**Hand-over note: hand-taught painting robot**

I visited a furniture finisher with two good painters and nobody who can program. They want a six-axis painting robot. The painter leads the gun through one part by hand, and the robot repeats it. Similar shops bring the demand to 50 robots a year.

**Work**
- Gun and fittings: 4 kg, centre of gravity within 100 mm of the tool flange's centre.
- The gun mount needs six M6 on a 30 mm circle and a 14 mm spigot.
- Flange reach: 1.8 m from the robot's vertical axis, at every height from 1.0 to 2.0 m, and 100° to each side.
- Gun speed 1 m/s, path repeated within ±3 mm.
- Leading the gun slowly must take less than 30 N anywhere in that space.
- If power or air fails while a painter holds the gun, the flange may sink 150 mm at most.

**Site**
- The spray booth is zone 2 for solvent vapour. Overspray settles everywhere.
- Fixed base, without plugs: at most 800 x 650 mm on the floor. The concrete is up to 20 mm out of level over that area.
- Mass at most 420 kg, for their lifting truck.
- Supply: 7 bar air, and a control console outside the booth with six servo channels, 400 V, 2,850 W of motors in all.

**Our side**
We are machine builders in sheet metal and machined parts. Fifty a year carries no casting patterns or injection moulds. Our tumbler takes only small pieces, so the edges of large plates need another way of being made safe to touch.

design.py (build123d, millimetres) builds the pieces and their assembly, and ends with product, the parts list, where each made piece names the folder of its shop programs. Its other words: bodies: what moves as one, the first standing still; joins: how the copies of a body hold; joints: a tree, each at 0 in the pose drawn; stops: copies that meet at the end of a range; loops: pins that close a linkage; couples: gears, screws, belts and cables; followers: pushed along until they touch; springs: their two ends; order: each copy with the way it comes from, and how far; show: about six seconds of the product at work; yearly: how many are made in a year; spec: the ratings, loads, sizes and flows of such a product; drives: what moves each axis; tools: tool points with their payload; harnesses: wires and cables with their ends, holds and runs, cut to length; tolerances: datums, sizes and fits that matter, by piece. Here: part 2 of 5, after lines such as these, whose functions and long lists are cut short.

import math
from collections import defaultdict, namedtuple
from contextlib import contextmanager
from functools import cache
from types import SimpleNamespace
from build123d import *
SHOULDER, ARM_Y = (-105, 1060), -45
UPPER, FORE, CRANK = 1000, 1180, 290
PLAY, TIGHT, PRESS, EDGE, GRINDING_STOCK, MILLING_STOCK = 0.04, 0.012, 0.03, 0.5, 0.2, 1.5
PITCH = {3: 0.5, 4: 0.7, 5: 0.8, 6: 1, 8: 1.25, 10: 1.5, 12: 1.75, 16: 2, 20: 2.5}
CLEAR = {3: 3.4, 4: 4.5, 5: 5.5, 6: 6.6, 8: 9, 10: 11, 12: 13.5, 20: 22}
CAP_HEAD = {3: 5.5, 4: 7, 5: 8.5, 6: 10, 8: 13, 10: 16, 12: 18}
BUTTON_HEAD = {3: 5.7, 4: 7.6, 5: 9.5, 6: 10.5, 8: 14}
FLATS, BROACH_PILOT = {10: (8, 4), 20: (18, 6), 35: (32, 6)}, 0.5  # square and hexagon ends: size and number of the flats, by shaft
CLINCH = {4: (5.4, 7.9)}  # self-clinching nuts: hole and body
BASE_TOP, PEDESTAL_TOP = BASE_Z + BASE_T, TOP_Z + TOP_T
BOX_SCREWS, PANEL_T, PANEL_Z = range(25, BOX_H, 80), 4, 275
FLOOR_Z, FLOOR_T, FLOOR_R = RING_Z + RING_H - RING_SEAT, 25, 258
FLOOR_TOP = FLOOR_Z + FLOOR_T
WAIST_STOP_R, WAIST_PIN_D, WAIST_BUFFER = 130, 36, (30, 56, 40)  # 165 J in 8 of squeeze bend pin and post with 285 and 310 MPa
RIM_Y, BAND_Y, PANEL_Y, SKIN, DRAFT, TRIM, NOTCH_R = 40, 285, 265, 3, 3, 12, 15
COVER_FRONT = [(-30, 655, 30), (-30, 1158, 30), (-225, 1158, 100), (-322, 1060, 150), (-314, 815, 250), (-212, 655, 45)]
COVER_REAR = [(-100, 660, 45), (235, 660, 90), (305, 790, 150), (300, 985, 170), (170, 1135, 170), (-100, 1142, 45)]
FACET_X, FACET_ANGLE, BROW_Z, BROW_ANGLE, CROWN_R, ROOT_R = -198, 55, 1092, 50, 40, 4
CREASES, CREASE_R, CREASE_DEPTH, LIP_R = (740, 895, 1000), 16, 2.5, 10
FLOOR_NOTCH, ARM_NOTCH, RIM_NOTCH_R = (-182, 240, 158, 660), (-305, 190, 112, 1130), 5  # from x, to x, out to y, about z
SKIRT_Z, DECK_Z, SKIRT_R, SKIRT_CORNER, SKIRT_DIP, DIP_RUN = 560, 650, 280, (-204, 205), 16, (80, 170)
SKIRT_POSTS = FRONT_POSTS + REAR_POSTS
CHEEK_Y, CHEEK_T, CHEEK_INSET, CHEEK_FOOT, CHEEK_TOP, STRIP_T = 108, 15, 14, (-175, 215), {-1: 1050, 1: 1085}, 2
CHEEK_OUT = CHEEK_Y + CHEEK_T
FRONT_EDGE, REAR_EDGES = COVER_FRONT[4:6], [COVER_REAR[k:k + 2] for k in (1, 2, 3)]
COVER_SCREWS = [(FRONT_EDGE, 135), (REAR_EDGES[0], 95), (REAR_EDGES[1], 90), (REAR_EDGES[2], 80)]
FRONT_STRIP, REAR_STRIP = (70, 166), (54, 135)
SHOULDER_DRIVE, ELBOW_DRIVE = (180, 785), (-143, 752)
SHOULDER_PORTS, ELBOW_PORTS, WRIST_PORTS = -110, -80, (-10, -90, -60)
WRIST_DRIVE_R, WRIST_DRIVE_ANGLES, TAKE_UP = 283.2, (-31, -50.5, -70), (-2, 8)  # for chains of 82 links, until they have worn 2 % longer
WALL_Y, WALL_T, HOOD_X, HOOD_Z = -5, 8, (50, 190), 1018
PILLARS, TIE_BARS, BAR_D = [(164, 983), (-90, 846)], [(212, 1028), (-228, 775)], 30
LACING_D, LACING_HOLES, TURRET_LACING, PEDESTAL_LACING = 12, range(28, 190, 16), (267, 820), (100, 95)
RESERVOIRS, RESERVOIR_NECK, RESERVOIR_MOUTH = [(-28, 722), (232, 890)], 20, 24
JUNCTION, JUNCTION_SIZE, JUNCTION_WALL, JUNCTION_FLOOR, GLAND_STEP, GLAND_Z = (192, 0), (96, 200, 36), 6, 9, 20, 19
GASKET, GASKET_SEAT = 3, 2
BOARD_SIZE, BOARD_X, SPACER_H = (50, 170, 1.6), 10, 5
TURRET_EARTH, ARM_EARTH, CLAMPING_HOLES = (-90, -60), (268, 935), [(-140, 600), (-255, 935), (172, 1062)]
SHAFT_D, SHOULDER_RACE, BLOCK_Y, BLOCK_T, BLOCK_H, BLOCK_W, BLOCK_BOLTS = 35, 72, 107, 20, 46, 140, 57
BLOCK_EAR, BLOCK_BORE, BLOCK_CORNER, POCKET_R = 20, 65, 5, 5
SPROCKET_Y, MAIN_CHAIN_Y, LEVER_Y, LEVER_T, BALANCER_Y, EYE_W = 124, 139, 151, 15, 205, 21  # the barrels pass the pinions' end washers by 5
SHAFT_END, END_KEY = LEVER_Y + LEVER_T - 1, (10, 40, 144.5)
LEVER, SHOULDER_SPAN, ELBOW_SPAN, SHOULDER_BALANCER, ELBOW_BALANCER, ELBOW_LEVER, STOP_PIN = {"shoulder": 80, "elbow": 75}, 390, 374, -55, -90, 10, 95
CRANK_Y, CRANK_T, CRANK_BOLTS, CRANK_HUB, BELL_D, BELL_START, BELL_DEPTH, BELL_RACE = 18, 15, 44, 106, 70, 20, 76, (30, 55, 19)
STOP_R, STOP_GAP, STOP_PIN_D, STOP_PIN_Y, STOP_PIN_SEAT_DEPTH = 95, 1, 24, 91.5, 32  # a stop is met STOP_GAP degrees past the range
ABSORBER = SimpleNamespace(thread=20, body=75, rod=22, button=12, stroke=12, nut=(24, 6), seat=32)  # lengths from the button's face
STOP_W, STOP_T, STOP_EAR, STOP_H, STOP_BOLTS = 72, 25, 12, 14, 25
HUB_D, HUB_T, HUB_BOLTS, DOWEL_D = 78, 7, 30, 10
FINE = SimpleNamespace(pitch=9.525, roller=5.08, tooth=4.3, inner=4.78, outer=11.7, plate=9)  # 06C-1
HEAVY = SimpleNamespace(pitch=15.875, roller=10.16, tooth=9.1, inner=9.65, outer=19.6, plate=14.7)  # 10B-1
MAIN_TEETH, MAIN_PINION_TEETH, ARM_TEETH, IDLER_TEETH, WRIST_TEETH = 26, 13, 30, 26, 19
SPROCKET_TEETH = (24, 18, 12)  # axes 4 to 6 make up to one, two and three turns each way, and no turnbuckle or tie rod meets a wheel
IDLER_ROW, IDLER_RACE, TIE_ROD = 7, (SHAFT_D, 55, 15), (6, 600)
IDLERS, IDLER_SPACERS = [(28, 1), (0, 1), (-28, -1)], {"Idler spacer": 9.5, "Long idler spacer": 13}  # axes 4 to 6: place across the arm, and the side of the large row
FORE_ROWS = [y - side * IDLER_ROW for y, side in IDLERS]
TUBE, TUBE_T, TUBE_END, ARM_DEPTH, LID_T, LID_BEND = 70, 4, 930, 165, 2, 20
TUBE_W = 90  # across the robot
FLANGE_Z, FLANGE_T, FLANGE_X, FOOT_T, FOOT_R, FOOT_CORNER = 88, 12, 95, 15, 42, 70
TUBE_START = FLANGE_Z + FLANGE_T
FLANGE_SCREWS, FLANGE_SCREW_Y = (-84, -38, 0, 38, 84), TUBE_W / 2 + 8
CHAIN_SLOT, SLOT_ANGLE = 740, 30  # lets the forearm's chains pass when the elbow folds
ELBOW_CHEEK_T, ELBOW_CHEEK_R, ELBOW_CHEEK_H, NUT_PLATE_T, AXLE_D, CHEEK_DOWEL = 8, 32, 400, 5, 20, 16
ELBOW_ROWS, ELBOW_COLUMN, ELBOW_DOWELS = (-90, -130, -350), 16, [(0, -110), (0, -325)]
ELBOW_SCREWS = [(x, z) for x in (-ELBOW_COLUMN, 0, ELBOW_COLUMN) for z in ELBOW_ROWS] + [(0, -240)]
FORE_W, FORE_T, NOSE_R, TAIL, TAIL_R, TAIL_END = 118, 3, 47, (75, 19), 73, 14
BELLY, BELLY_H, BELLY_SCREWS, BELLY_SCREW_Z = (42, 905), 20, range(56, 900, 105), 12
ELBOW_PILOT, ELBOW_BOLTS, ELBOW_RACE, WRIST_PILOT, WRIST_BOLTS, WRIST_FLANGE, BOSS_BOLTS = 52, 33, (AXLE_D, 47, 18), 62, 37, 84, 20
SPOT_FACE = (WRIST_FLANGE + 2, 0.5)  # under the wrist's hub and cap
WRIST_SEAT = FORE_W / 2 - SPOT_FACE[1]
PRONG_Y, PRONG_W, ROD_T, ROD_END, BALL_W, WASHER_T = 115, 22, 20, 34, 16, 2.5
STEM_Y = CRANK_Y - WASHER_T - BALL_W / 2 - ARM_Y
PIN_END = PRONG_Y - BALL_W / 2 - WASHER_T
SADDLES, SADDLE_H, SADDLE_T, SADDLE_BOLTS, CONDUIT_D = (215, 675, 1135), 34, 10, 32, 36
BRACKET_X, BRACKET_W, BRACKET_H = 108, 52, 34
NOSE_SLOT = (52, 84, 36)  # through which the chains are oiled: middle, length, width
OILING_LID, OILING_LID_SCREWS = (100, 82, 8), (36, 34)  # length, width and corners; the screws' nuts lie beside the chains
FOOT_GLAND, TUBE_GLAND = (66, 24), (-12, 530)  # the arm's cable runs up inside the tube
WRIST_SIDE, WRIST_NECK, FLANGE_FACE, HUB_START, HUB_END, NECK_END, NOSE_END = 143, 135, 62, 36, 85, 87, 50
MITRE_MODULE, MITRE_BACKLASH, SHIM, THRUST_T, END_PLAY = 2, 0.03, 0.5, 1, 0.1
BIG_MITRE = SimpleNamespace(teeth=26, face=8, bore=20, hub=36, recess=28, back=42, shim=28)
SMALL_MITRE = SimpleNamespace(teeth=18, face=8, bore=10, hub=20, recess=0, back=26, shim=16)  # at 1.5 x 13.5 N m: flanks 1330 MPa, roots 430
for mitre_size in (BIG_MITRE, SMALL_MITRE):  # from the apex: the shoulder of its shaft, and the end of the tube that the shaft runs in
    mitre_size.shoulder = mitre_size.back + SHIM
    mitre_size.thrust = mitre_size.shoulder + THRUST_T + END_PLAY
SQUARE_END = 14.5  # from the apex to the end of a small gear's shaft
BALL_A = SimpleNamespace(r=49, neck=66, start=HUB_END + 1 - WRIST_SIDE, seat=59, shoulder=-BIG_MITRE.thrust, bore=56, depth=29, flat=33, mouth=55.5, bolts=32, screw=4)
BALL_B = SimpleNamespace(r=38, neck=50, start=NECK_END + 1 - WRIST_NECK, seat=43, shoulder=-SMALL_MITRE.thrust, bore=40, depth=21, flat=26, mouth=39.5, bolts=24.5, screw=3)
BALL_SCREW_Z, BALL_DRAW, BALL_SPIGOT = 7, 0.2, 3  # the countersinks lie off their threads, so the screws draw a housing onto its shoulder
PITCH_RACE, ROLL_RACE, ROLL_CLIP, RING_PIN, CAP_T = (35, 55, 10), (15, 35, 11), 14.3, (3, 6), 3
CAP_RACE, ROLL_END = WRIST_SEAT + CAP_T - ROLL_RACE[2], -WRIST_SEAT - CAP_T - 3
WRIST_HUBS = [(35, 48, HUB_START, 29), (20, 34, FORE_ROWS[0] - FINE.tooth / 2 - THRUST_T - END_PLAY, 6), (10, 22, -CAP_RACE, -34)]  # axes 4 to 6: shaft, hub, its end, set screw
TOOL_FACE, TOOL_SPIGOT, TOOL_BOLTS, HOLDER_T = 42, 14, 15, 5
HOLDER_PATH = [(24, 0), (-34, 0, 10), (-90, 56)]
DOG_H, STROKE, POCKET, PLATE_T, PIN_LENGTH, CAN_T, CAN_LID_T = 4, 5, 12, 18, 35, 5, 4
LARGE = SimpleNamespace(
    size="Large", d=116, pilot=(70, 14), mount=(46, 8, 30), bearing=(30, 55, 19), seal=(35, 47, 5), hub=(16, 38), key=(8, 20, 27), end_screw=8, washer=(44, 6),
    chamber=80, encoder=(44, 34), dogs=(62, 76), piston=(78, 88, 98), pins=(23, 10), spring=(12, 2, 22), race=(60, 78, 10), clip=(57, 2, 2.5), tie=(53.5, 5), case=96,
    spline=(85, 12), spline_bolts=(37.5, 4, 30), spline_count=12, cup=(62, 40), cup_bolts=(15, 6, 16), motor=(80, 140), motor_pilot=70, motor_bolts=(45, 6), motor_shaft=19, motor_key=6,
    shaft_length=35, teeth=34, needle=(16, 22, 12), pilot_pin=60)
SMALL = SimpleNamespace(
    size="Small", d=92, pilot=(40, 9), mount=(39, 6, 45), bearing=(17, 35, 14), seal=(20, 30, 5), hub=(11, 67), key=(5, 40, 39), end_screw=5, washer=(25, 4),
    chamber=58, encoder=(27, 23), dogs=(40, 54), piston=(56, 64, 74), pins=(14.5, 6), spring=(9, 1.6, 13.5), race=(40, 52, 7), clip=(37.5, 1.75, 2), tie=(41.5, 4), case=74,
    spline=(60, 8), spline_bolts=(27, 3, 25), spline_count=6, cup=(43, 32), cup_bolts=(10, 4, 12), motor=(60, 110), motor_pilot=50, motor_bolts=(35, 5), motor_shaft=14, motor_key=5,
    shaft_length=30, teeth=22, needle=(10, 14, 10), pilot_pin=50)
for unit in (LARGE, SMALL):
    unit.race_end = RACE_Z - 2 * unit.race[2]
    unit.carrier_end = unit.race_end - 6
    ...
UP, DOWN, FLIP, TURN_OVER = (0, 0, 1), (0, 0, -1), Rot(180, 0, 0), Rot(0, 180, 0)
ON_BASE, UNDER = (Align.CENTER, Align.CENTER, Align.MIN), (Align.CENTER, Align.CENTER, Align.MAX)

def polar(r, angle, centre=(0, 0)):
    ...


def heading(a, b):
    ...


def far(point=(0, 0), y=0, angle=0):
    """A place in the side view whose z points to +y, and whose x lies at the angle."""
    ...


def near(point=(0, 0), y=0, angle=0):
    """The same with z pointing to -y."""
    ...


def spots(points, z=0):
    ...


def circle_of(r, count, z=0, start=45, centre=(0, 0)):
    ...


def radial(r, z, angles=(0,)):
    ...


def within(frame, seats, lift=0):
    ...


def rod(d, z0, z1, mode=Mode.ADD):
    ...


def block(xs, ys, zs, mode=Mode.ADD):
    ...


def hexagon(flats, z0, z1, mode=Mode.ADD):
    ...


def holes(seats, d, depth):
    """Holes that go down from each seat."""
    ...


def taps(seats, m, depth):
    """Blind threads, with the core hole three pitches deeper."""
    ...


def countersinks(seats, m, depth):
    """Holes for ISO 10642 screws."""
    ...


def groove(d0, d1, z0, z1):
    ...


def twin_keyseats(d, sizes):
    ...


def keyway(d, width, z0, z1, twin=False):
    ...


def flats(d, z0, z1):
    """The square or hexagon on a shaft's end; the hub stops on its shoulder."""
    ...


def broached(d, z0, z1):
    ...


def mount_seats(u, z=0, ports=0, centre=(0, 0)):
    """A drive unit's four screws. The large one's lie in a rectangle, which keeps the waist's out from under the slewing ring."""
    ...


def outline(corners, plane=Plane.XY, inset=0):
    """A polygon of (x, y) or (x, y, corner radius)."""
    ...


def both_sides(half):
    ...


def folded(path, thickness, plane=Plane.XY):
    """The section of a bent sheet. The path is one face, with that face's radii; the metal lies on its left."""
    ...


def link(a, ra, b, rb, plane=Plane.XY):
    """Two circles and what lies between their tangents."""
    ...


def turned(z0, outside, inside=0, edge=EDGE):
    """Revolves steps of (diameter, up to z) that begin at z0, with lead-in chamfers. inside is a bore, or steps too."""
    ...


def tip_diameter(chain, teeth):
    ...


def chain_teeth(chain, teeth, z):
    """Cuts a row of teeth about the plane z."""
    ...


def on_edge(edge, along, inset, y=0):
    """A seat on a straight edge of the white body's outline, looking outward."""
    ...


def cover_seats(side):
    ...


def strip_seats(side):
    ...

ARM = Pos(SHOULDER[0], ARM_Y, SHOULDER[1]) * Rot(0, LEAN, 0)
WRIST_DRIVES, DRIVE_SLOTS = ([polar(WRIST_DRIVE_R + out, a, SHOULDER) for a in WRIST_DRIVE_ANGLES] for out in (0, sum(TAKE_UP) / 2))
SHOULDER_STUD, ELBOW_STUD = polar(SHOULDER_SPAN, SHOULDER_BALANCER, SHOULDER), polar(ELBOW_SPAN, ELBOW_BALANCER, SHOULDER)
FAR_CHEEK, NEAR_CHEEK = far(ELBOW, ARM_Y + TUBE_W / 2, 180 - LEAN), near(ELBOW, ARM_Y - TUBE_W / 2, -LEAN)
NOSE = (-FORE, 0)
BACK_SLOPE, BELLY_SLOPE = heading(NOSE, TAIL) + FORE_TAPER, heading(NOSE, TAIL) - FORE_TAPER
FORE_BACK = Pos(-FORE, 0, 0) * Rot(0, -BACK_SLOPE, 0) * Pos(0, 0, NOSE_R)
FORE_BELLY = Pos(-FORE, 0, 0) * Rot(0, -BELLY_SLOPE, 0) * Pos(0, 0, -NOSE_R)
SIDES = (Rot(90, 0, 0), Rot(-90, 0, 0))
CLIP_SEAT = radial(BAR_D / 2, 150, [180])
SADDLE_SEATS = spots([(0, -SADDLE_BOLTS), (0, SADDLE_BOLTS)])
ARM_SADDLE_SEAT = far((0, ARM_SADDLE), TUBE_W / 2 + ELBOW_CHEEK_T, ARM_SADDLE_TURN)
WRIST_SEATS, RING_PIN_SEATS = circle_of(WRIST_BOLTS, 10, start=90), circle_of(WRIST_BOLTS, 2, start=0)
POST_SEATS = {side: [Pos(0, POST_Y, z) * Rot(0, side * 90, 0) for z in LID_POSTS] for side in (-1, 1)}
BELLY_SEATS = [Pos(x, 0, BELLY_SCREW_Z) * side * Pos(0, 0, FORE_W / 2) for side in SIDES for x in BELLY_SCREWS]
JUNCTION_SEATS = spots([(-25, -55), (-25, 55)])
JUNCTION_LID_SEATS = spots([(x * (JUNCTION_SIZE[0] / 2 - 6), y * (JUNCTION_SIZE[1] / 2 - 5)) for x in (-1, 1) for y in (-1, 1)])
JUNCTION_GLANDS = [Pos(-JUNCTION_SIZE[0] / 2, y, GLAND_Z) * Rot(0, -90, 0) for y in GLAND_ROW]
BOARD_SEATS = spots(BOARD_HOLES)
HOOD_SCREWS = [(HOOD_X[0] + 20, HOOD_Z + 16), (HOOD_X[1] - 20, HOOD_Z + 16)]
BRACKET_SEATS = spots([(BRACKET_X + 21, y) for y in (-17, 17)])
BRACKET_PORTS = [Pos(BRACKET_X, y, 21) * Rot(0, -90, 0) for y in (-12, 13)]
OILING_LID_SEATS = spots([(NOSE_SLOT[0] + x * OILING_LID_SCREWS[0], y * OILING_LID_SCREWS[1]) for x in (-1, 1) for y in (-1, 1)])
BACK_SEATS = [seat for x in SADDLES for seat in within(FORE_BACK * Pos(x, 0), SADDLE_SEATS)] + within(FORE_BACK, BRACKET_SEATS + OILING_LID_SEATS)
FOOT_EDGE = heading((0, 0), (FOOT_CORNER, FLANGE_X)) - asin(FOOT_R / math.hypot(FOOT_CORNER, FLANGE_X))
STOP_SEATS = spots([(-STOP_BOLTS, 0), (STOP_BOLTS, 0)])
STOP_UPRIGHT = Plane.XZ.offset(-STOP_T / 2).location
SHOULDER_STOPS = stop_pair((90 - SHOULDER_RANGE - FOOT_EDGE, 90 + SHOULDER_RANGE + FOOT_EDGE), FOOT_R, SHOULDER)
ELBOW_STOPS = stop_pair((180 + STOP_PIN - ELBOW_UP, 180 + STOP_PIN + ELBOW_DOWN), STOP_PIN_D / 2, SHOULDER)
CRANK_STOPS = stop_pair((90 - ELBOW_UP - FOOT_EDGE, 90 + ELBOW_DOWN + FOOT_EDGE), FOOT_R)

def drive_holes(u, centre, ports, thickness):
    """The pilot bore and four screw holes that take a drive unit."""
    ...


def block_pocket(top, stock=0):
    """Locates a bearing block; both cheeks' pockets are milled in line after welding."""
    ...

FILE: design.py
def cheek(side, drive, ports, stud, blocks, stock):
    """What both cheeks have: outline, bearing block's seat, and the holes for a drive, a balancer, two stops and the covers."""
    lying = near(y=side * (CHEEK_Y + CHEEK_T / 2) + CHEEK_T / 2).inverse()
    x, seat, top = SHOULDER[0], SHOULDER[1] - BLOCK_H, CHEEK_TOP[side]
    extrude(outline(COVER_REAR[1:5] + COVER_FRONT[2:], inset=CHEEK_INSET), CHEEK_T)
    block(CHEEK_FOOT, (FLOOR_TOP, 720), (0, CHEEK_T))
    extrude(outline([(-400, top), *block_pocket(top, stock), (130, top, 40), (280, 1200), (-400, 1200)]), CHEEK_T, mode=Mode.SUBTRACT)
    drive_holes(LARGE, drive, ports, CHEEK_T)
    holes(spots([stud], CHEEK_T), 16, CHEEK_T)
    holes([hole for stop in blocks for hole in within(stop, STOP_SEATS, CHEEK_T)], 10, CHEEK_T)
    holes(spots(CLAMPING_HOLES, CHEEK_T), 8, CHEEK_T)
    holes(spots(TIE_BARS, CHEEK_T), CLEAR[12], CHEEK_T)
    holes(spots([TURRET_LACING], CHEEK_T), CLEAR[5], CHEEK_T)
    taps([Pos(x + dx, seat, CHEEK_T / 2) * SIDES[1] for dx in (-BLOCK_BOLTS, BLOCK_BOLTS)], 10, 22)
    taps(within(lying, cover_seats(side), -9), 5, 13)
    taps(within(lying, strip_seats(side), -STRIP_T), 5, 10)


def take_up_slot(width, angle):
    SlotCenterToCenter(TAKE_UP[1] - TAKE_UP[0], width, angle)


def make_left_cheek(stock=0):
    with BuildPart() as plate:
        cheek(-1, SHOULDER_DRIVE, SHOULDER_PORTS, SHOULDER_STUD, SHOULDER_STOPS, stock)
        extrude(link(ELBOW_DRIVE, LARGE.d / 2 + 6, polar(72, ELBOW_PORTS, ELBOW_DRIVE), 22), CHEEK_T, dir=UP, mode=Mode.SUBTRACT)
        extrude(outline([(-50, 565, 20), (130, 565, 20), (130, 660, 20), (-50, 660, 20)]), CHEEK_T, mode=Mode.SUBTRACT)
        with BuildSketch():  # for the wrist's pinions, and the key that frees their drives
            for centre, angle in zip(DRIVE_SLOTS, WRIST_DRIVE_ANGLES):
                with Locations(centre):
                    take_up_slot(2 * SMALL.mount[0] + 6, angle)
        extrude(amount=CHEEK_T, mode=Mode.SUBTRACT)
        holes(spots(PILLARS, CHEEK_T), CLEAR[12], CHEEK_T)
        holes(spots(RESERVOIRS, CHEEK_T), RESERVOIR_NECK, CHEEK_T)
        holes(spots(HOOD_SCREWS, CHEEK_T), 5, CHEEK_T)
    return plate.part


def make_right_cheek(stock=0):
    window = [(-64, 565, 20), (180, 565, 20), (180, 690, 20), (250, 750, 40), (250, 950, 40), (185, 995, 30), (70, 995, 30), (-64, 895, 30)]
    with BuildPart() as plate:
        cheek(1, ELBOW_DRIVE, ELBOW_PORTS, ELBOW_STUD, ELBOW_STOPS, stock)
        extrude(outline(window), CHEEK_T, mode=Mode.SUBTRACT)
        holes(spots([ARM_EARTH], CHEEK_T), 6, CHEEK_T)
    return plate.part


def make_drive_wall():
    """Each wrist drive slides in its slots to tension its chain."""
    corners = [(-115, 825, 15), (-50, 728, 30), (60, 745, 30), (114, 795, 20), (135, 835, 60), (192, 865, 20), (192, 1015, 20), (75, 990, 15), (10, 905, 150), (-115, 872, 15)]
    with BuildPart() as wall:
        extrude(outline(corners), WALL_T)
        with BuildSketch():
            for centre, ports, angle in zip(DRIVE_SLOTS, WRIST_PORTS, WRIST_DRIVE_ANGLES):
                with Locations(centre):
                    take_up_slot(SMALL.pilot[0] + 0.4, angle)
                with Locations(*mount_seats(SMALL, 0, ports, centre)):
                    take_up_slot(CLEAR[SMALL.mount[1]], angle)
        extrude(amount=WALL_T, mode=Mode.SUBTRACT)
        holes(spots(PILLARS, WALL_T), CLEAR[12], WALL_T)
    return wall.part


def make_chain_hood():
    """Keeps hands that reach into the arm's slot off the wrist pinions."""
    with BuildPart() as hood:
        extrude(folded([(-CHEEK_Y, HOOD_Z + 26), (-CHEEK_Y, HOOD_Z, 2 * STRIP_T), (WALL_Y - WALL_T - 2, HOOD_Z)], STRIP_T, Plane.YZ.offset(HOOD_X[0])), HOOD_X[1] - HOOD_X[0])
        holes([far(p, STRIP_T - CHEEK_Y) for p in HOOD_SCREWS], CLEAR[5], STRIP_T)
    return hood.part


def distance_bar(length):
    turned(0, [(BAR_D, length)])
    taps([Pos(0, 0, length), FLIP], 12, 23)


def make_tie_bar():
    with BuildPart() as bar:
        distance_bar(2 * CHEEK_Y)
        taps(CLIP_SEAT, 4, 10)
    return bar.part


def make_wall_pillar():
    with BuildPart() as pillar:
        distance_bar(CHEEK_Y + WALL_Y - WALL_T)
    return pillar.part


def make_lacing_bar():
    """The long cables and hoses are tied to it"""
    with BuildPart() as bar:
        turned(0, [(LACING_D, 2 * CHEEK_Y)])
        taps([Pos(0, 0, 2 * CHEEK_Y), FLIP], 5, 17)
        holes([radial(LACING_D / 2, z)[0] for z in LACING_HOLES], 4.5, LACING_D)
    return bar.part


def threaded_foot(m):
    """The steps of a male thread below z = 0, with its relief."""
    return [(m, -2 * PITCH[m]), (m - 1.5 * PITCH[m], 0)]


def make_skirt_post():
    height = DECK_Z - SKIN - FLOOR_TOP
    with BuildPart() as post:
        turned(-12, [*threaded_foot(8), (20, height)])
        taps([Pos(0, 0, height)], 5, 10)
        holes(radial(10, height - 30, [90]), 6.6, 20)  # for a tommy bar
    return post.part


def make_bearing_block(stock=0):
    """Its foot and ends are milled to fit the cheek's pocket."""
    end, ear = BLOCK_W / 2 + stock, BLOCK_EAR - BLOCK_H
    half = [(end - BLOCK_CORNER - 2 * stock, -BLOCK_H - stock), (end, BLOCK_CORNER + stock - BLOCK_H), (end, ear), (BLOCK_H, ear, 3), (BLOCK_H, 0)]
    with BuildPart() as housing:
        extrude(outline([*half, *[(-x, *rest) for x, *rest in half[::-1]]]), BLOCK_T)
        with BuildSketch():
            Circle(BLOCK_H)
            split(bisect_by=Plane.ZX)
        extrude(amount=BLOCK_T)
        rod(SHOULDER_RACE - TIGHT, 0, SPROCKET_Y - BLOCK_Y, Mode.SUBTRACT)
        rod(BLOCK_BORE, 0, BLOCK_T, Mode.SUBTRACT)
        chamfer(housing.edges().filter_by(GeomType.CIRCLE).filter_by(lambda e: abs(2 * e.radius - SHOULDER_RACE) < 1).sort_by(Axis.Z)[0], EDGE)
        holes(BLOCK_SEATS, CLEAR[10], BLOCK_EAR)
    return housing.part


BLOCK_SEATS = [Pos(x, BLOCK_EAR - BLOCK_H, CHEEK_Y + CHEEK_T / 2 - BLOCK_Y) * SIDES[1] for x in (-BLOCK_BOLTS, BLOCK_BOLTS)]
HUB_Y = ARM_Y + TUBE_W / 2
IDLER_END = HUB_Y - IDLER_SPACERS["Idler spacer"]
HUB_SEAT = Pos(0, 0, HUB_Y) * Rot(0, 0, SHOULDER_BALANCER - 90)
HUB_SCREWS, HUB_DOWELS = circle_of(HUB_BOLTS, 4), circle_of(HUB_BOLTS, 2, start=90)
STOP_PIN_SEAT = radial(BELL_D / 2, STOP_PIN_Y, [ELBOW_LEVER - STOP_PIN])


def make_shoulder_shaft(stock=0):
    """The far arm foot is dowelled to its flange. Its z is the robot's y, and its x points along the balance lever."""
    with BuildPart() as shaft:
        turned(-SHAFT_END, [(SHAFT_D - PLAY, -SPROCKET_Y), (SHAFT_D - PLAY / 2 + stock, IDLER_END), (41, HUB_Y - HUB_T), (HUB_D, HUB_Y), (SHAFT_D - PLAY, BELL_START), (BELL_RACE[0] + TIGHT + stock, BELL_DEPTH)])
        twin_keyseats(SHAFT_D, (*END_KEY[:2], -END_KEY[2]))
        holes(within(HUB_SEAT, HUB_SCREWS), 6, HUB_T)
        holes(within(HUB_SEAT, HUB_DOWELS), DOWEL_D, HUB_T)
        taps([Pos(0, 0, -SHAFT_END) * FLIP], 8, 16)
    return shaft.part


def make_crank_shaft(stock=0):
    """Carries the shoulder shaft's far end in its bell. Its x points along the balance lever."""
    flange = CRANK_Y + CRANK_T
    with BuildPart() as shaft:
        turned(CRANK_Y, [(BELL_D - PLAY, flange), (CRANK_HUB, flange + 12), (BELL_D, BLOCK_Y - 2), (42, BLOCK_Y), (SHAFT_D - PLAY / 2 + stock, SPROCKET_Y), (SHAFT_D - PLAY, SHAFT_END)],
               [(BELL_RACE[1] - TIGHT - stock, BELL_DEPTH), (BELL_RACE[1] - 6, BELL_DEPTH + 2), (0, SHAFT_END)])
        holes(circle_of(CRANK_BOLTS, 6, flange + 12, ELBOW_LEVER + 30), CLEAR[8], 12)
        twin_keyseats(SHAFT_D, END_KEY)
        taps([Pos(0, 0, SHAFT_END)], 8, 16)
        holes(STOP_PIN_SEAT, STOP_PIN_D, STOP_PIN_SEAT_DEPTH)
        taps(STOP_PIN_SEAT, 12, STOP_PIN_SEAT_DEPTH + 19)
    return shaft.part


def make_stop_pin():
    """Its shank bears in the crank shaft; the thread only keeps it there."""
    with BuildPart() as pin:
        turned(-17, [*threaded_foot(12), (STOP_PIN_D - 2 * PLAY, STOP_PIN_SEAT_DEPTH + 1), (STOP_PIN_D, STOP_R + 8)])
        holes(radial(STOP_PIN_D / 2, STOP_R - 20, [90]), 6.6, STOP_PIN_D)  # for a tommy bar
    return pin.part


def make_stop_block():
    """Holds a shock absorber. The shoulder brings 60 J at full speed, and 50 more if its drive pushes on at its peak: 10 kN, which pull on each screw with 6."""
    r = ABSORBER.thread / 2 + 4
    half = [(STOP_W / 2, 0), (STOP_W / 2, STOP_EAR), (r, STOP_EAR, 1.5), (r, STOP_H)]
    with BuildPart() as holder:
        extrude(outline([*half, *[(-x, *rest) for x, *rest in half[::-1]]]), STOP_T)
        with Locations((0, STOP_H)):
            rod(2 * r, 0, STOP_T)
            rod(ABSORBER.thread, 0, STOP_T, Mode.SUBTRACT)
        holes(within(STOP_UPRIGHT.inverse(), STOP_SEATS, STOP_EAR), CLEAR[10], STOP_EAR)
    return holder.part


def make_waist_stop_pin():
    with BuildPart() as pin:
        turned(PEDESTAL_TOP + 4 - FLOOR_Z, [(WAIST_PIN_D, FLOOR_T - 4)], edge=1)
    return pin.part


def make_spacer(bore, d, length):
    with BuildPart() as spacer:
        turned(0, [(d, length)], bore, edge=0.3)
    return spacer.part


def make_idler_spacer(name):
    return make_spacer(SHAFT_D + 0.1, 41, IDLER_SPACERS[name])


def make_crank_spacer():
    return make_spacer(BELL_RACE[0] + 0.1, 36, BELL_DEPTH - BELL_START - 2 * BELL_RACE[2])


def make_main_sprocket():
    z = MAIN_CHAIN_Y
    with BuildPart() as sprocket:
        turned(SPROCKET_Y, [(46, BLOCK_Y + BLOCK_T + 1), (64, z - HEAVY.tooth / 2), (tip_diameter(HEAVY, MAIN_TEETH), z + HEAVY.tooth / 2), (64, LEVER_Y)], SHAFT_D)
        chain_teeth(HEAVY, MAIN_TEETH, z)
        keyway(SHAFT_D, END_KEY[0], SPROCKET_Y, LEVER_Y, twin=True)
    return sprocket.part


def make_balance_lever(axis):
    with BuildPart() as lever:
        extrude(link((0, 0), 34, (LEVER[axis], 0), 20), LEVER_T, dir=UP)
        rod(SHAFT_D, 0, LEVER_T, Mode.SUBTRACT)
        keyway(SHAFT_D, END_KEY[0], 0, LEVER_T, twin=True)
        holes([Pos(LEVER[axis], 0, LEVER_T)], 16, LEVER_T)
    return lever.part


def balancer_pin(start):
    collar = BALANCER_Y - EYE_W / 2 - start
    turned(-12, [(15.6, 0), (28, collar), (16 - PLAY, collar + EYE_W + 0.2)])
    taps([Pos(0, 0, collar + EYE_W + 0.2)], SMALL.end_screw, 10)


def make_lever_pin():
    with BuildPart() as pin:
        balancer_pin(LEVER_Y + LEVER_T)
    return pin.part


def make_balancer_stud():
    with BuildPart() as stud:
        balancer_pin(CHEEK_OUT)
    return stud.part


JUNCTION_ROOM = (JUNCTION_SIZE[0] - 2 * JUNCTION_WALL, JUNCTION_SIZE[1] - 20, 9)
JUNCTION_REBATE = (JUNCTION_ROOM[0] + 2 * GASKET, JUNCTION_ROOM[1] + 2 * GASKET, JUNCTION_ROOM[2] + GASKET)


def make_junction_box():
    with BuildPart() as box:
        with BuildSketch():
            RectangleRounded(*JUNCTION_SIZE[:2], 5)
        extrude(amount=JUNCTION_SIZE[2])
        for room, z in ((JUNCTION_ROOM, JUNCTION_FLOOR), (JUNCTION_REBATE, JUNCTION_SIZE[2] - GASKET_SEAT)):
            with BuildSketch(Plane.XY.offset(z)):
                RectangleRounded(*room)
            extrude(amount=JUNCTION_SIZE[2], mode=Mode.SUBTRACT)
        holes(JUNCTION_GLANDS, 12, JUNCTION_WALL)
        holes(within(Pos(), JUNCTION_SEATS, JUNCTION_FLOOR), CLEAR[6], JUNCTION_FLOOR)
        taps(within(Pos(BOARD_X, 0), BOARD_SEATS, JUNCTION_FLOOR), 3, 5.5)
        taps(within(Pos(), JUNCTION_LID_SEATS, JUNCTION_SIZE[2]), 4, 9)
    return box.part


JUNCTION_PURGE = [(0, -80), (-30, 80)]  # in and out


def make_junction_lid():
    with BuildPart() as lid:
        with BuildSketch():
            RectangleRounded(*JUNCTION_SIZE[:2], 5)
        extrude(amount=CAN_LID_T)
        holes(within(Pos(), JUNCTION_LID_SEATS, CAN_LID_T), CLEAR[4], CAN_LID_T)
        holes(spots(JUNCTION_PURGE, CAN_LID_T), 5, CAN_LID_T)
    return lid.part


def make_junction_board():
    with BuildPart() as board:
        Box(*BOARD_SIZE, align=ON_BASE)
        holes(within(Pos(), BOARD_SEATS, BOARD_SIZE[2]), 3.2, BOARD_SIZE[2])
    return board.part


# ---------------------------------------------------------------- white body
# Covers and skirts have a solvent-proof, dissipative two-pack polyurethane coat, which their screws earth to the turret.
def crowned(corners, y, drop, edge, inset, facet=False):
    """A drafted body whose face at y is bevelled along the top, and in front too if it has the facet."""
    with BuildPart() as crown:
        block((-700, 700), (300, inset - y), (0, 1600))
        bevels = [Plane((0, -y, BROW_Z - drop), z_dir=(0, *polar(1, 180 - BROW_ANGLE))), Plane((FACET_X, -y, 0), z_dir=(*polar(1, 270 - FACET_ANGLE), 0))]
        for bevel in bevels[:1 + facet]:
            split(bisect_by=bevel.offset(-inset), keep=Keep.BOTTOM)
        fillet(crown_edges(crown, 2), CROWN_R - inset)
    with BuildPart() as body:
        extrude(outline(corners, Plane.XZ.offset(RIM_Y), inset), y - RIM_Y + 1, taper=DRAFT)
        add(crown.part, mode=Mode.INTERSECT)
        fillet(crown_edges(body, 1), edge - inset)
    return body.part


def crown_edges(body, count):
    """The edges round (1) or between (2) the faces that look outward."""
    edges = [edge for face in body.faces() if face.normal_at().Y < -0.3 for edge in face.edges()]
    return [edge for edge in edges if edges.count(edge) == count]


@cache
def cover_body(side, inset=0):
    """The solid form of the side cover on the left (-1) or right (1): facet and band in front, a creased panel behind."""
    with BuildPart() as body:
        add(crowned(COVER_REAR, PANEL_Y, BAND_Y - PANEL_Y, 30, inset))
        add(crowned(COVER_FRONT, BAND_Y, 0, 14, inset, facet=True))
        fillet([edge for edge in body.edges(Select.NEW) if edge.center().Y < -RIM_Y - 1], ROOT_R + inset)
        with Locations(*[Pos(0, CREASE_DEPTH - CREASE_R - PANEL_Y, z) for z in CREASES]):
            add(crease(CREASE_R + inset), mode=Mode.SUBTRACT)
        fillet(body.edges(Select.NEW), LIP_R - inset)
        if side > 0:
            mirror(about=Plane.XZ, mode=Mode.REPLACE)
    return body.part


def crease(r):
    with BuildPart() as bar:
        with BuildSketch():
            with Locations((200, 0)):
                SlotCenterToCenter(400, 2 * r)
            split(bisect_by=Plane.XZ)
        revolve(axis=Axis.X)
    return bar.part


def notch(side, start, end, depth, z):
    corners = [(start, 0), (start, side * depth, RIM_NOTCH_R), (end, side * depth, RIM_NOTCH_R), (end, 0)]
    extrude(outline(corners, Plane.XY.offset(z)), 100, both=True, mode=Mode.SUBTRACT)


def deck_notch(side):
    front, _, depth, *_ = FLOOR_NOTCH
    return [(x, side * y, *r) for x, y, *r in ((front, -TRIM), (front, depth, NOTCH_R), (185, depth, NOTCH_R), (222, 130, NOTCH_R), (222, -TRIM))]


def make_side_cover(side):
    with BuildPart() as cover:
        add(cover_body(side))
        add(cover_body(side, SKIN), mode=Mode.SUBTRACT)
        notch(side, *FLOOR_NOTCH)
        if side < 0:
            notch(side, *ARM_NOTCH)
        holes(within(Pos(), cover_seats(side), 1), CLEAR[5], SKIN + 2)
    return cover.part


@cache
def skirt_body(inset=0):
    x, y = SKIRT_CORNER
    with BuildPart() as body:
        with BuildSketch(Plane.XY.offset(SKIRT_Z - TRIM)) as plan:
            with BuildLine():
                ThreePointArc((x, y), (-SKIRT_R, 0), (x, -y))
                back = ThreePointArc((0, -SKIRT_R), (SKIRT_R, 0), (0, SKIRT_R))
                TangentArc(back @ 0, (x, -y), tangent=(-1, 0))
                TangentArc(back @ 1, (x, y), tangent=(-1, 0))
            make_face()
            fillet(plan.vertices().group_by(Axis.X)[0], 25)
            if inset:
                offset(amount=-inset)
        extrude(amount=DECK_Z - SKIRT_Z + TRIM - inset, dir=UP, taper=DRAFT)
        fillet(body.faces().sort_by(Axis.Z)[-1].edges(), 10 - inset)
    return body.part


SKIRT_HEM = [(-2 * SKIRT_R, SKIRT_Z + SKIRT_DIP), (SKIRT_CORNER[0] - DIP_RUN[0], SKIRT_Z + SKIRT_DIP), (SKIRT_CORNER[0], SKIRT_Z + 1),
             (SKIRT_CORNER[0] + DIP_RUN[1], SKIRT_Z + SKIRT_DIP), (2 * SKIRT_R, SKIRT_Z + SKIRT_DIP)]


def make_skirt(side):
    with BuildPart() as skirt:
        add(skirt_body())
        add(skirt_body(SKIN), mode=Mode.SUBTRACT)
        extrude(outline([*SKIRT_HEM, (2 * SKIRT_R, 700), (-2 * SKIRT_R, 700)], Plane.XZ.offset(-side * 0.5)), -side * 2 * SKIRT_R, mode=Mode.INTERSECT)
        extrude(outline(deck_notch(side), Plane.XY.offset(DECK_Z)), -2 * SKIN, mode=Mode.SUBTRACT)
        holes(spots(SKIRT_POSTS, DECK_Z), CLEAR[6], SKIN)
    return skirt.part


def strip_point(edge, along):
    point = on_edge(edge, along, CHEEK_INSET - STRIP_T).position
    return point.X, point.Z


FRONT_STRIP_PATH = [strip_point(FRONT_EDGE, along) for along in FRONT_STRIP]
REAR_STRIP_PATH = [strip_point(REAR_EDGES[0], REAR_STRIP[0]),
                   *[(*strip_point(after, (CHEEK_INSET - STRIP_T) * math.tan(math.radians(heading(*after) - heading(*before)) / 2)), after[0][2] - 20) for before, after in zip(REAR_EDGES, REAR_EDGES[1:])],
                   strip_point(REAR_EDGES[2], REAR_STRIP[1])]


def make_centre_strip(path):
    """Closes the gap between the side covers, in front or behind."""
    with BuildPart() as strip:
        extrude(folded(path, STRIP_T, Plane.XZ), CHEEK_OUT + 4, both=True)
        for side in (-1, 1):
            holes(strip_seats(side), CLEAR[5], STRIP_T)
            holes([on_edge(edge, along, CHEEK_INSET - STRIP_T, side * (CHEEK_Y + CHEEK_T / 2)) for edge, along in COVER_SCREWS], CLEAR[6], STRIP_T)
    return strip.part


# ---------------------------------------------------------------- upper arm, crank and rod
def make_arm_foot():
    """Its x points up the arm; its slanted edges meet the shock absorbers"""
    tangent = polar(FOOT_R, FOOT_EDGE + 90)
    with BuildPart() as foot:
        with BuildSketch():
            with BuildLine():
                sides = Polyline(*both_sides([tangent, (FOOT_CORNER, FLANGE_X), (FLANGE_Z, FLANGE_X)]))
                ThreePointArc(sides @ 1, (-FOOT_R, 0), sides @ 0)
            make_face()
        extrude(amount=FOOT_T, dir=UP)
        rod(SHAFT_D, 0, FOOT_T, Mode.SUBTRACT)
        holes(within(Pos(), HUB_DOWELS, FOOT_T), DOWEL_D, FOOT_T)
        holes(within(Pos(), HUB_SCREWS, FOOT_T), CLEAR[6], FOOT_T)
        holes(within(Pos(), HUB_SCREWS, FOOT_T), CAP_HEAD[6] + 1, 6)
        holes(spots([FOOT_GLAND], FOOT_T), 16, FOOT_T)
        taps([Pos(FLANGE_Z, y, FLANGE_SCREW_Y - TUBE_W / 2) * Rot(0, 90, 0) for y in FLANGE_SCREWS], 6, 15)
    return foot.part


FLANGE_SEATS = spots([(x, side * FLANGE_SCREW_Y) for x in FLANGE_SCREWS for side in (-1, 1)], FLANGE_T)


def make_arm_flange():
    with BuildPart() as flange:
        with BuildSketch():
            RectangleRounded(2 * FLANGE_X, TUBE_W + 2 * FOOT_T, 5)
            RectangleRounded(TUBE - 14, TUBE_W - 14, 8, mode=Mode.SUBTRACT)
            with Locations((-FLANGE_X, 0), (FLANGE_X, 0)):  # ways for the chains
                RectangleRounded(2 * FLANGE_X - TUBE - 8, TUBE_W, 3, mode=Mode.SUBTRACT)
        extrude(amount=FLANGE_T)
        holes(FLANGE_SEATS, CLEAR[6], FLANGE_T)
    return flange.part


TUBE_SLOT = [(-30, TUBE_END + 10), (-30, 810, 10), (30, 810, 10), (30, TUBE_END + 10)]


def make_arm_tube():
    with BuildPart() as tube:
        with BuildSketch(Plane.XY.offset(TUBE_START)):
            Rectangle(TUBE, TUBE_W)
            Rectangle(TUBE - 2 * TUBE_T, TUBE_W - 2 * TUBE_T, mode=Mode.SUBTRACT)
        extrude(amount=TUBE_END - TUBE_START)
        extrude(outline(TUBE_SLOT, Plane.YZ), -TUBE, mode=Mode.SUBTRACT)
        holes(within(Pos(), POST_SEATS[-1] + POST_SEATS[1], TUBE / 2), 6.6, TUBE_T)
        for points, d in ((ELBOW_SCREWS, CLEAR[5]), (ELBOW_DOWELS, DOWEL_D)):
            holes([Pos(x, 0, UPPER + z) * side * Pos(0, 0, TUBE_W / 2) for x, z in points for side in SIDES], d, TUBE_T)
        holes([far(TUBE_GLAND, TUBE_W / 2)], 16, TUBE_T)
    return tube.part


def chain_cover_path(side):
    return both_sides([(side * (ELBOW_CHEEK_R + 0.5), TUBE_W / 2 + LID_T + 0.2), (side * ARM_DEPTH / 2, TUBE_W / 2 + LID_T + 0.2, LID_BEND + LID_T)])[::-side]


def make_chain_cover(side):
    """The front (-1) or rear (1) of the upper arm."""
    with BuildPart() as cover:
        extrude(folded(chain_cover_path(side), LID_T, Plane.XY.offset(TUBE_START + 1)), TUBE_END - TUBE_START - 1)
        holes(within(Pos(), POST_SEATS[side], ARM_DEPTH / 2), CLEAR[4], LID_T)
        if side < 0:
            centre = (LID_BEND + LID_T - ARM_DEPTH / 2, TUBE_W / 2 + 0.2 - LID_BEND)
            extrude(outline(both_sides([centre, polar(2 * LID_BEND, 180 - SLOT_ANGLE, centre)]), Plane.XY.offset(CHAIN_SLOT)), UPPER, mode=Mode.SUBTRACT)
    return cover.part


def make_cover_post():
    height = (ARM_DEPTH - TUBE) / 2 - LID_T
    with BuildPart() as post:
        turned(-TUBE_T, [(6.4, 0), (10, height)])
        taps([Pos(0, 0, height)], 4, 8)
    return post.part


def make_elbow_cheek(saddle=False):
    """At the waist's peak the forearm's side thrust, 3.5 kN, bends it with 70 MPa at the first row of screws, 115 at their holes.
    Two dowels take it into the tube: 5.3 kN on the upper one. The far cheek carries a saddle."""
    r = ELBOW_CHEEK_R
    with BuildPart() as plate:
        extrude(outline([(-r, 0), (-r, -ELBOW_CHEEK_H, 5), (r, -ELBOW_CHEEK_H, 5), (r, 0)]), ELBOW_CHEEK_T)
        rod(2 * r, 0, ELBOW_CHEEK_T)
        rod(AXLE_D, 0, ELBOW_CHEEK_T, Mode.SUBTRACT)
        chamfer(plate.edges(Select.LAST).sort_by(Axis.Z)[-1], 0.35)
        countersinks(spots(ELBOW_SCREWS, ELBOW_CHEEK_T), 5, ELBOW_CHEEK_T)
        holes(spots(ELBOW_DOWELS, ELBOW_CHEEK_T), DOWEL_D, ELBOW_CHEEK_T)
        if saddle:
            holes(within(FAR_CHEEK.inverse() * ARM * ARM_SADDLE_SEAT, SADDLE_SEATS), 4, ELBOW_CHEEK_T)
    return plate.part

def make_nut_plate():
    """Takes an elbow cheek's screws inside the tube, where the two dowels keep it"""
    (top, middle, bottom), wide, waist = ELBOW_ROWS, ELBOW_COLUMN + 8, DOWEL_D
    half = [(wide, top + 8, 4), (wide, middle - 8, 4), (waist, middle - 8, 4), (waist, bottom + 8, 4), (wide, bottom + 8, 4), (wide, bottom - 8, 4)]
    with BuildPart() as plate:
        extrude(outline([*half, *[(-x, *rest) for x, *rest in half[::-1]]]), NUT_PLATE_T)
        holes(spots(ELBOW_SCREWS, NUT_PLATE_T), 5, NUT_PLATE_T)
        holes(spots(ELBOW_DOWELS, NUT_PLATE_T), DOWEL_D, NUT_PLATE_T)
    return plate.part


def make_double_idler():
    """Passes a wrist drive across the shoulder or the elbow"""
    inner, outer = IDLER_ROW - FINE.tooth / 2, IDLER_ROW + FINE.tooth / 2
    with BuildPart() as idler:
        turned(-outer, [(tip_diameter(FINE, IDLER_TEETH), inner), (tip_diameter(FINE, ARM_TEETH), outer)], [(IDLER_RACE[1] - TIGHT, IDLER_RACE[2] / 2), (50, outer)])
        groove(62, tip_diameter(FINE, ARM_TEETH), -inner, inner)
        chain_teeth(FINE, IDLER_TEETH, -IDLER_ROW)
        chain_teeth(FINE, ARM_TEETH, IDLER_ROW)
    return idler.part


AXLE_END, ELBOW_GAP = FORE_W / 2 + ELBOW_RACE[2], (FORE_W - TUBE_W) / 2 - ELBOW_CHEEK_T


def make_elbow_axle():
    with BuildPart() as axle:
        turned(0.2 - AXLE_END, [(AXLE_D - PLAY / 2, AXLE_END - 0.2)], edge=1)
        taps(within(Pos(), [Pos(), FLIP], AXLE_END - 0.2), SMALL.end_screw, 10)
    return axle.part


def make_elbow_flange():
    _, d, width = ELBOW_RACE
    with BuildPart() as flange:
        turned(-FORE_T, [(ELBOW_PILOT - PLAY, 0), (2 * ELBOW_BOLTS + 10, 7), (d + 9, width)], [(d - 6, 0), (d - TIGHT, width)])
        holes(circle_of(ELBOW_BOLTS, 4, 7), CLEAR[4], 7)
    return flange.part


def make_crank():
    with BuildPart() as crank:
        with BuildSketch() as shape:
            Circle(CRANK_HUB / 2 + 3)
            add(link((0, 0), 32, (CRANK, 0), 18))
            for stop in CRANK_STOPS:
                inner, outer = ((seat.position.X, seat.position.Y) for seat in within(stop, STOP_SEATS))
                add([link((0, 0), 40, inner, 16), link((0, 0), 40, outer, 16), link(inner, 16, outer, 16)])
            fillet(shape.vertices().filter_by(lambda v: math.hypot(v.X, v.Y) < STOP_R - 10), 8)
        extrude(amount=CRANK_T, dir=UP)
        rod(BELL_D, 0, CRANK_T, Mode.SUBTRACT)
        holes(circle_of(CRANK_BOLTS, 6, CRANK_T, 30), 8, CRANK_T)
        holes([Pos(CRANK, 0, CRANK_T)], 12, CRANK_T)
        holes([hole for stop in CRANK_STOPS for hole in within(stop, STOP_SEATS, CRANK_T)], 10, CRANK_T)
    return crank.part


ROD_EYES = [(STEM_Y, 0, -1), (-PRONG_Y, UPPER, 1), (PRONG_Y, UPPER, 1)]


def make_fork_rod():
    """Its x lies across the robot, its y along the rod."""
    wide, gap, top, fork, bar = PRONG_Y + PRONG_W / 2, PRONG_Y - PRONG_W / 2, UPPER - ROD_END, 280, 620

    def flank(side, y):
        stem = STEM_Y + side * PRONG_W
        return stem + (side * wide - stem) * (y - fork) / (bar - fork) - side * PRONG_W

    with BuildPart() as plate:
        halves = [[(STEM_Y + side * ROD_T / 2, ROD_END), (STEM_Y + side * ROD_T / 2, 60, 30), (STEM_Y + side * PRONG_W, 100, 60), (STEM_Y + side * PRONG_W, fork, 120),
                   (side * wide, bar, 100), (side * wide, top), (side * gap, top), (side * gap, 645, 15)] for side in (1, -1)]
        extrude(outline(halves[0] + halves[1][::-1]), ROD_T)
        for low, high, r in ((335, 445, 26), (475, 615, 12)):
            extrude(outline([(flank(side, y), y, r if y == high else 12) for side, y in ((-1, low), (1, low), (1, high), (-1, high))]), ROD_T, mode=Mode.SUBTRACT)
        taps([Pos(x, y - out * ROD_END, ROD_T / 2) * Rot(-90 * out, 0, 0) for x, y, out in ROD_EYES], 12, 25)
    return plate.part


def make_rod_pin():
    with BuildPart() as pin:
        turned(-PIN_END, [(AXLE_D - PLAY, PIN_END)])
        taps(within(Pos(), [Pos(), FLIP], PIN_END), 12, 20)
    return pin.part


def make_pin_boss():
    with BuildPart() as boss:
        turned(0, [(50, 7), (28, PIN_END - FORE_W / 2)], AXLE_D)
        holes(circle_of(BOSS_BOLTS, 4, 7), CLEAR[4], 7)
    return boss.part


# ---------------------------------------------------------------- forearm
FORE_SIDES = [near(y=y) for y in (FORE_T - FORE_W / 2, FORE_W / 2)]
BELLY_HOLES = within(FORE_SIDES[0].inverse() * FORE_BELLY, BELLY_SEATS[:len(BELLY_SCREWS)])
BELLY_PATH = [(FORE_T - FORE_W / 2, BELLY_H), (FORE_T - FORE_W / 2, 0, 2 * LID_T), (FORE_W / 2 - FORE_T, 0, 2 * LID_T), (FORE_W / 2 - FORE_T, BELLY_H)]


def make_forearm_side(outside, stock=0):
    """The pilots of both sides are bored in line on the welded forearm, and the wrist's seats are faced square to them. outside is the z of that face."""
    with BuildPart() as wall:
        extrude(link(NOSE, NOSE_R, TAIL, TAIL_R), FORE_T, dir=UP)
        for x, pilot, bolts in ((0, ELBOW_PILOT - 2 * stock, ELBOW_BOLTS), (-CRANK, AXLE_D + 0.5, BOSS_BOLTS)):
            holes([Pos(x, 0, FORE_T)], pilot, FORE_T)
            holes(circle_of(bolts, 4, FORE_T, centre=(x, 0)), CLINCH[4][0], FORE_T)
        for seats, d in (([Pos()], WRIST_PILOT - 2 * stock), (WRIST_SEATS, CLEAR[4]), (RING_PIN_SEATS, RING_PIN[0])):
            holes(within(Pos(*NOSE, FORE_T), seats), d, FORE_T)
        holes(BELLY_HOLES, CLEAR[4], FORE_T)
        if not stock:
            holes([Pos(*NOSE, outside + SPOT_FACE[1])], SPOT_FACE[0], 2 * SPOT_FACE[1])
    return wall.part


def make_forearm_back():
    """One band between the sides: round the nose, along the top and round the tail."""
    chin = polar(BELLY[0] - 1, BELLY_SLOPE, NOSE)
    opening = [chin, polar(2 * NOSE_R, BELLY_SLOPE - 90, chin), polar(2 * TAIL_R, -70, TAIL), polar(2 * TAIL_R, TAIL_END, TAIL), TAIL]
    with BuildPart() as band:
        extrude(link(NOSE, NOSE_R, TAIL, TAIL_R, Plane.XZ), FORE_W / 2 - FORE_T, both=True)
        extrude(link(NOSE, NOSE_R - FORE_T, TAIL, TAIL_R - FORE_T, Plane.XZ), FORE_W, both=True, mode=Mode.SUBTRACT)
        extrude(outline(opening, Plane.XZ), FORE_W, both=True, mode=Mode.SUBTRACT)
        holes(BACK_SEATS, CLINCH[4][0], FORE_T)
        with BuildSketch(Plane(FORE_BACK * Pos(NOSE_SLOT[0], 0))):
            SlotOverall(*NOSE_SLOT[1:])
        extrude(amount=-FORE_T, mode=Mode.SUBTRACT)
    return band.part


def make_belly_lid():
    with BuildPart() as lid:
        extrude(folded(BELLY_PATH, LID_T, Plane.YZ.offset(BELLY[0])), BELLY[1] - BELLY[0])
        holes(within(Pos(), BELLY_SEATS, -FORE_T), CLINCH[4][0], LID_T)
    return lid.part


def make_oiling_lid():
    """Keeps fingers and overspray off the chains; it comes off when they are oiled."""
    with BuildPart() as lid:
        with BuildSketch():
            with Locations((NOSE_SLOT[0], 0)):
                RectangleRounded(*OILING_LID)
        extrude(amount=LID_T)
        holes(within(Pos(), OILING_LID_SEATS, LID_T), CLEAR[4], LID_T)
    return lid.part


SADDLE_UPRIGHT = Plane.YZ.offset(-SADDLE_T / 2).location


def make_hose_saddle():
    r, foot = CONDUIT_D / 2 + 7.5, SADDLE_BOLTS + 6
    with BuildPart() as saddle:
        extrude(outline([(-foot, 0), (foot, 0), (foot, 7), (r, 7, 2), (r, SADDLE_H), (-r, SADDLE_H), (-r, 7, 2), (-foot, 7)]), SADDLE_T)
        with Locations((0, SADDLE_H)):
            rod(2 * r, 0, SADDLE_T)
            rod(CONDUIT_D, 0, SADDLE_T, Mode.SUBTRACT)
        holes(within(SADDLE_UPRIGHT.inverse(), SADDLE_SEATS, 7), CLEAR[4], 7)
    return saddle.part


def make_socket_bracket():
    # Holds the teaching handle's socket and the gun's air coupling
    with BuildPart() as bracket:
        extrude(folded([(BRACKET_X, BRACKET_H), (BRACKET_X, 0, 2 * PANEL_T), (BRACKET_X + 30, 0)], PANEL_T, Plane.XZ), BRACKET_W / 2, both=True)
        holes(within(Pos(), BRACKET_SEATS, PANEL_T), CLEAR[4], PANEL_T)
        for port, thread in zip(BRACKET_PORTS, (16, 12)):
            holes([port], thread, PANEL_T)
    return bracket.part


# ---------------------------------------------------------------- wrist
def make_nut_ring():
    """Two spring pins keep and clock it inside the forearm's nose"""
    with BuildPart() as ring:
        turned(0, [(WRIST_FLANGE, 4)], WRIST_PILOT + 0.5, edge=0)
        holes(within(Pos(), WRIST_SEATS, 4), 4, 4)
        holes(within(Pos(), RING_PIN_SEATS, 4), RING_PIN[0], 4)
    return ring.part


def make_wrist_cap():
    face = WRIST_SEAT + CAP_T
    with BuildPart() as cap:
        turned(CAP_RACE - 2, [(WRIST_PILOT - PLAY, WRIST_SEAT), (WRIST_FLANGE, face)], [(30, CAP_RACE), (ROLL_RACE[1] - TIGHT, face)])
        holes(within(Pos(), WRIST_SEATS, face), CLEAR[4], CAP_T)
    return cap.part


def make_wrist_hub():
    _, d, width = PITCH_RACE
    with BuildPart() as hub:
        turned(HUB_START, [(WRIST_PILOT - PLAY, WRIST_SEAT), (WRIST_FLANGE, WRIST_SEAT + 9), (BALL_A.neck, HUB_END)], [(d - TIGHT, HUB_START + width), (d - 5, HUB_END - width), (d - TIGHT, HUB_END)])
        holes(within(Pos(), WRIST_SEATS, WRIST_SEAT + 9), CLEAR[4], 9)
    return hub.part


def make_wrist_sprocket(axis):
    """The hub of the last one is also the journal of its shaft"""
    shaft, hub, end, screw = WRIST_HUBS[axis - 4]
    length, teeth, (journal, _, width) = abs(end - FORE_ROWS[axis - 4]), SPROCKET_TEETH[axis - 4], ROLL_RACE
    nose = [(journal + 4, length), (journal - PLAY / 2, FORE_ROWS[2] - ROLL_END)] if axis == 6 else [(shaft + 5, length)]
    with BuildPart() as sprocket:
        turned(-FINE.tooth / 2, [(tip_diameter(FINE, teeth), FINE.tooth / 2), (hub, length - 2), *nose], FLATS[shaft][0] + BROACH_PILOT)
        chain_teeth(FINE, teeth, 0)
        broached(shaft, -FINE.tooth / 2, nose[-1][1])
        holes(radial(hub / 2, abs(screw - FORE_ROWS[axis - 4]), [90]), 4, hub / 2)
        if axis == 6:
            groove(ROLL_CLIP, journal + 1, length + width, length + width + 1.1)
    return sprocket.part


BALL_SCREWS = (45, 135, 225, 315)
PITCH_SHAFT, YAW_SHAFT = (FORE_ROWS[0] - FINE.tooth / 2, WRIST_SIDE + BALL_A.shoulder), (SMALL_MITRE.thrust, WRIST_NECK + BALL_B.shoulder)


def make_pitch_shaft(stock=0):
    """The outer of the three shafts on axis 4; it carries the first ball housing"""
    start, end = PITCH_SHAFT
    with BuildPart() as shaft:
        turned(start, [(35 - PLAY, HUB_START), (35 + TIGHT + stock, HUB_END), (40, HUB_END + 1), (BALL_A.seat - PLAY + stock, end)], [(26 - stock, start + 10), (23, end - 10), (26 - stock, end)])
        flats(35, start, WRIST_HUBS[0][2])
        taps(radial(BALL_A.seat / 2, HUB_END + 1 + BALL_SCREW_Z, BALL_SCREWS), 4, 8)
    return shaft.part


YAW_TUBE, NEEDLE_SEAT = (FORE_ROWS[1] - FINE.tooth / 2, WRIST_SIDE - SMALL_MITRE.thrust), (14, 10)


def make_yaw_tube(stock=0):
    """The middle shaft on axis 4, which drives axis 5; stock is left in its seats for grinding"""
    (start, end), (d, depth) = YAW_TUBE, NEEDLE_SEAT
    with BuildPart() as tube:
        turned(start, [(20 - PLAY, end)], [(d - stock, start + depth), (12, end - depth), (d - stock, end)])
        flats(20, start, WRIST_HUBS[1][2])
        flats(20, WRIST_SIDE - BIG_MITRE.shoulder, end)
    return tube.part


ROLL_SQUARE = FORE_ROWS[2] + 4


def make_roll_shaft():
    """The inner shaft on axis 4, which drives axis 6. At 13.5 N m its gear bears on the hardened square with 110 MPa.
    The sprocket finds its own place along the other square, whatever width the forearm is welded to."""
    with BuildPart() as shaft:
        turned(ROLL_END, [(10 - PLAY, WRIST_SIDE - SQUARE_END)])
        flats(10, ROLL_END, ROLL_SQUARE)
        flats(10, WRIST_SIDE - SMALL_MITRE.shoulder, WRIST_SIDE)
    return shaft.part


def make_ball_housing(ball):
    """A shaft's head enters along z as far as the shoulder; the next axis leaves along x."""
    with BuildPart() as housing:
        with BuildSketch(Plane.XZ):
            Circle(ball.r)
            Rectangle(ball.neck, -ball.start, align=(Align.CENTER, Align.MAX))
            Polygon((0, ball.start), (ball.seat / 2 + EDGE, ball.start), (ball.seat / 2, ball.start + EDGE), (ball.seat / 2, ball.shoulder),
                    (ball.bore / 2, ball.shoulder), (ball.bore / 2, ball.depth), (0, ball.depth), align=None, mode=Mode.SUBTRACT)
            split(bisect_by=Plane.YZ)
        revolve(axis=Axis.Z)
        split(bisect_by=Plane.YZ.offset(ball.flat), keep=Keep.BOTTOM)
        face = radial(ball.flat, 0)[0]
        holes([face], ball.mouth, ball.flat)
        taps(within(face, circle_of(ball.bolts, 4)), ball.screw, 6)
        countersinks(radial(ball.neck / 2, ball.start + BALL_SCREW_Z + BALL_DRAW, BALL_SCREWS), 4, 8)
    return housing.part


def make_wrist_neck():
    with BuildPart() as neck:
        turned(BALL_A.flat - BALL_SPIGOT, [(BALL_A.mouth - PLAY, BALL_A.flat), (72, BALL_A.flat + 5), (BALL_B.neck, NECK_END)],
               [(39, BIG_MITRE.shoulder - 1), (37 - TIGHT, BIG_MITRE.shoulder + 9), (32, NECK_END - 9), (37 - TIGHT, NECK_END)])
        holes(circle_of(BALL_A.bolts, 4, BALL_A.flat + 5), CLEAR[4], 5)
    return neck.part


def make_yaw_shaft(stock=0):
    """The hollow shaft of axis 5; it carries the second ball housing"""
    start, end = YAW_SHAFT
    with BuildPart() as shaft:
        turned(start, [(20 - PLAY, BIG_MITRE.shoulder), (20 + TIGHT + stock, NECK_END), (25, NECK_END + 1), (BALL_B.seat - PLAY + stock, end)], [(14 - stock, start + 10), (12, end - 10), (14 - stock, end)])
        flats(20, start, BIG_MITRE.shoulder)
        taps(radial(BALL_B.seat / 2, NECK_END + 1 + BALL_SCREW_Z, BALL_SCREWS), 4, 8)
    return shaft.part


def make_neck_shaft():
    """Takes the drive of axis 6 through axis 5"""
    with BuildPart() as shaft:
        turned(SQUARE_END, [(10 - PLAY, WRIST_NECK - SQUARE_END)])
        flats(10, 0, SMALL_MITRE.shoulder)
        flats(10, WRIST_NECK - SMALL_MITRE.shoulder, WRIST_NECK)
    return shaft.part


NOSE_RACE = SMALL_MITRE.shoulder + THRUST_T


def make_wrist_nose():
    with BuildPart() as nose:
        turned(BALL_B.flat - BALL_SPIGOT, [(BALL_B.mouth - PLAY, BALL_B.flat), (55, BALL_B.flat + 5), (TOOL_FACE, NOSE_END)], [(28 - TIGHT, NOSE_RACE + 7), (24, NOSE_END - 7), (28 - TIGHT, NOSE_END)])
        holes(circle_of(BALL_B.bolts, 4, BALL_B.flat + 5), CLEAR[3], 5)
    return nose.part


def make_tool_flange(stock=0):
    """Face 42, spigot 14 h7 x 3, six M6 on a circle of 30."""
    with BuildPart() as flange:
        turned(SQUARE_END, [(10 - PLAY, NOSE_RACE), (15 + TIGHT + stock, NOSE_END), (19, NOSE_END + 2), (TOOL_FACE, FLANGE_FACE), (TOOL_SPIGOT - 0.01, FLANGE_FACE + 3)])
        flats(10, 0, SMALL_MITRE.shoulder)
        holes(circle_of(TOOL_BOLTS, 6, FLANGE_FACE, 30), 6, FLANGE_FACE - NOSE_END - 2)
    return flange.part


HOLDER_SEATS = spots([polar(TOOL_BOLTS, a) for a in (0, 120, 240)], HOLDER_T)


def make_gun_holder():
    knee, tip = HOLDER_PATH[1:]
    with BuildPart() as holder:
        extrude(folded(HOLDER_PATH[::-1], HOLDER_T, Plane.XZ), TOOL_FACE / 2, both=True)
        rod(TOOL_SPIGOT + 0.2, 0, HOLDER_T, Mode.SUBTRACT)
        holes(HOLDER_SEATS, CLEAR[6], HOLDER_T)
        for along, d in ((16, CLEAR[12]), (44, CLEAR[6])):  # for the gun's bar and the teaching handle
            holes([on_edge((tip, knee), along, 0)], d, HOLDER_T)
    return holder.part


# ---------------------------------------------------------------- bought parts
def make_cap_screw(m, length):
    with BuildPart() as screw:
        turned(-length, [(m, 0), (CAP_HEAD[m], m)], edge=0.08 * m)
        hexagon(0.8 * m, 0.45 * m, m, Mode.SUBTRACT)
    return screw.part


def make_shock_absorber():
    """With its lock nut, which lies on z = 0. Its rod is drawn out"""
    a = ABSORBER
    with BuildPart() as absorber:
        turned(a.seat - a.rod - a.body, [(a.thread, a.seat - a.rod), (6, a.seat - a.rod + a.stroke), (a.button, a.seat)])
        hexagon(a.nut[0], 0, a.nut[1])
    return absorber.part


def make_button_screw(m, length):
    r, h = BUTTON_HEAD[m] / 2, 0.55 * m
    with BuildPart() as screw:
        revolve(outline([(0, -length), (m / 2, -length), (m / 2, 0), (r, 0), (r, 0.2 * h), (0.8 * r, 0.65 * h), (0.45 * r, h), (0, h)], Plane.XZ), Axis.Z)
        hexagon(0.6 * m, 0.4 * h, h, Mode.SUBTRACT)
    return screw.part
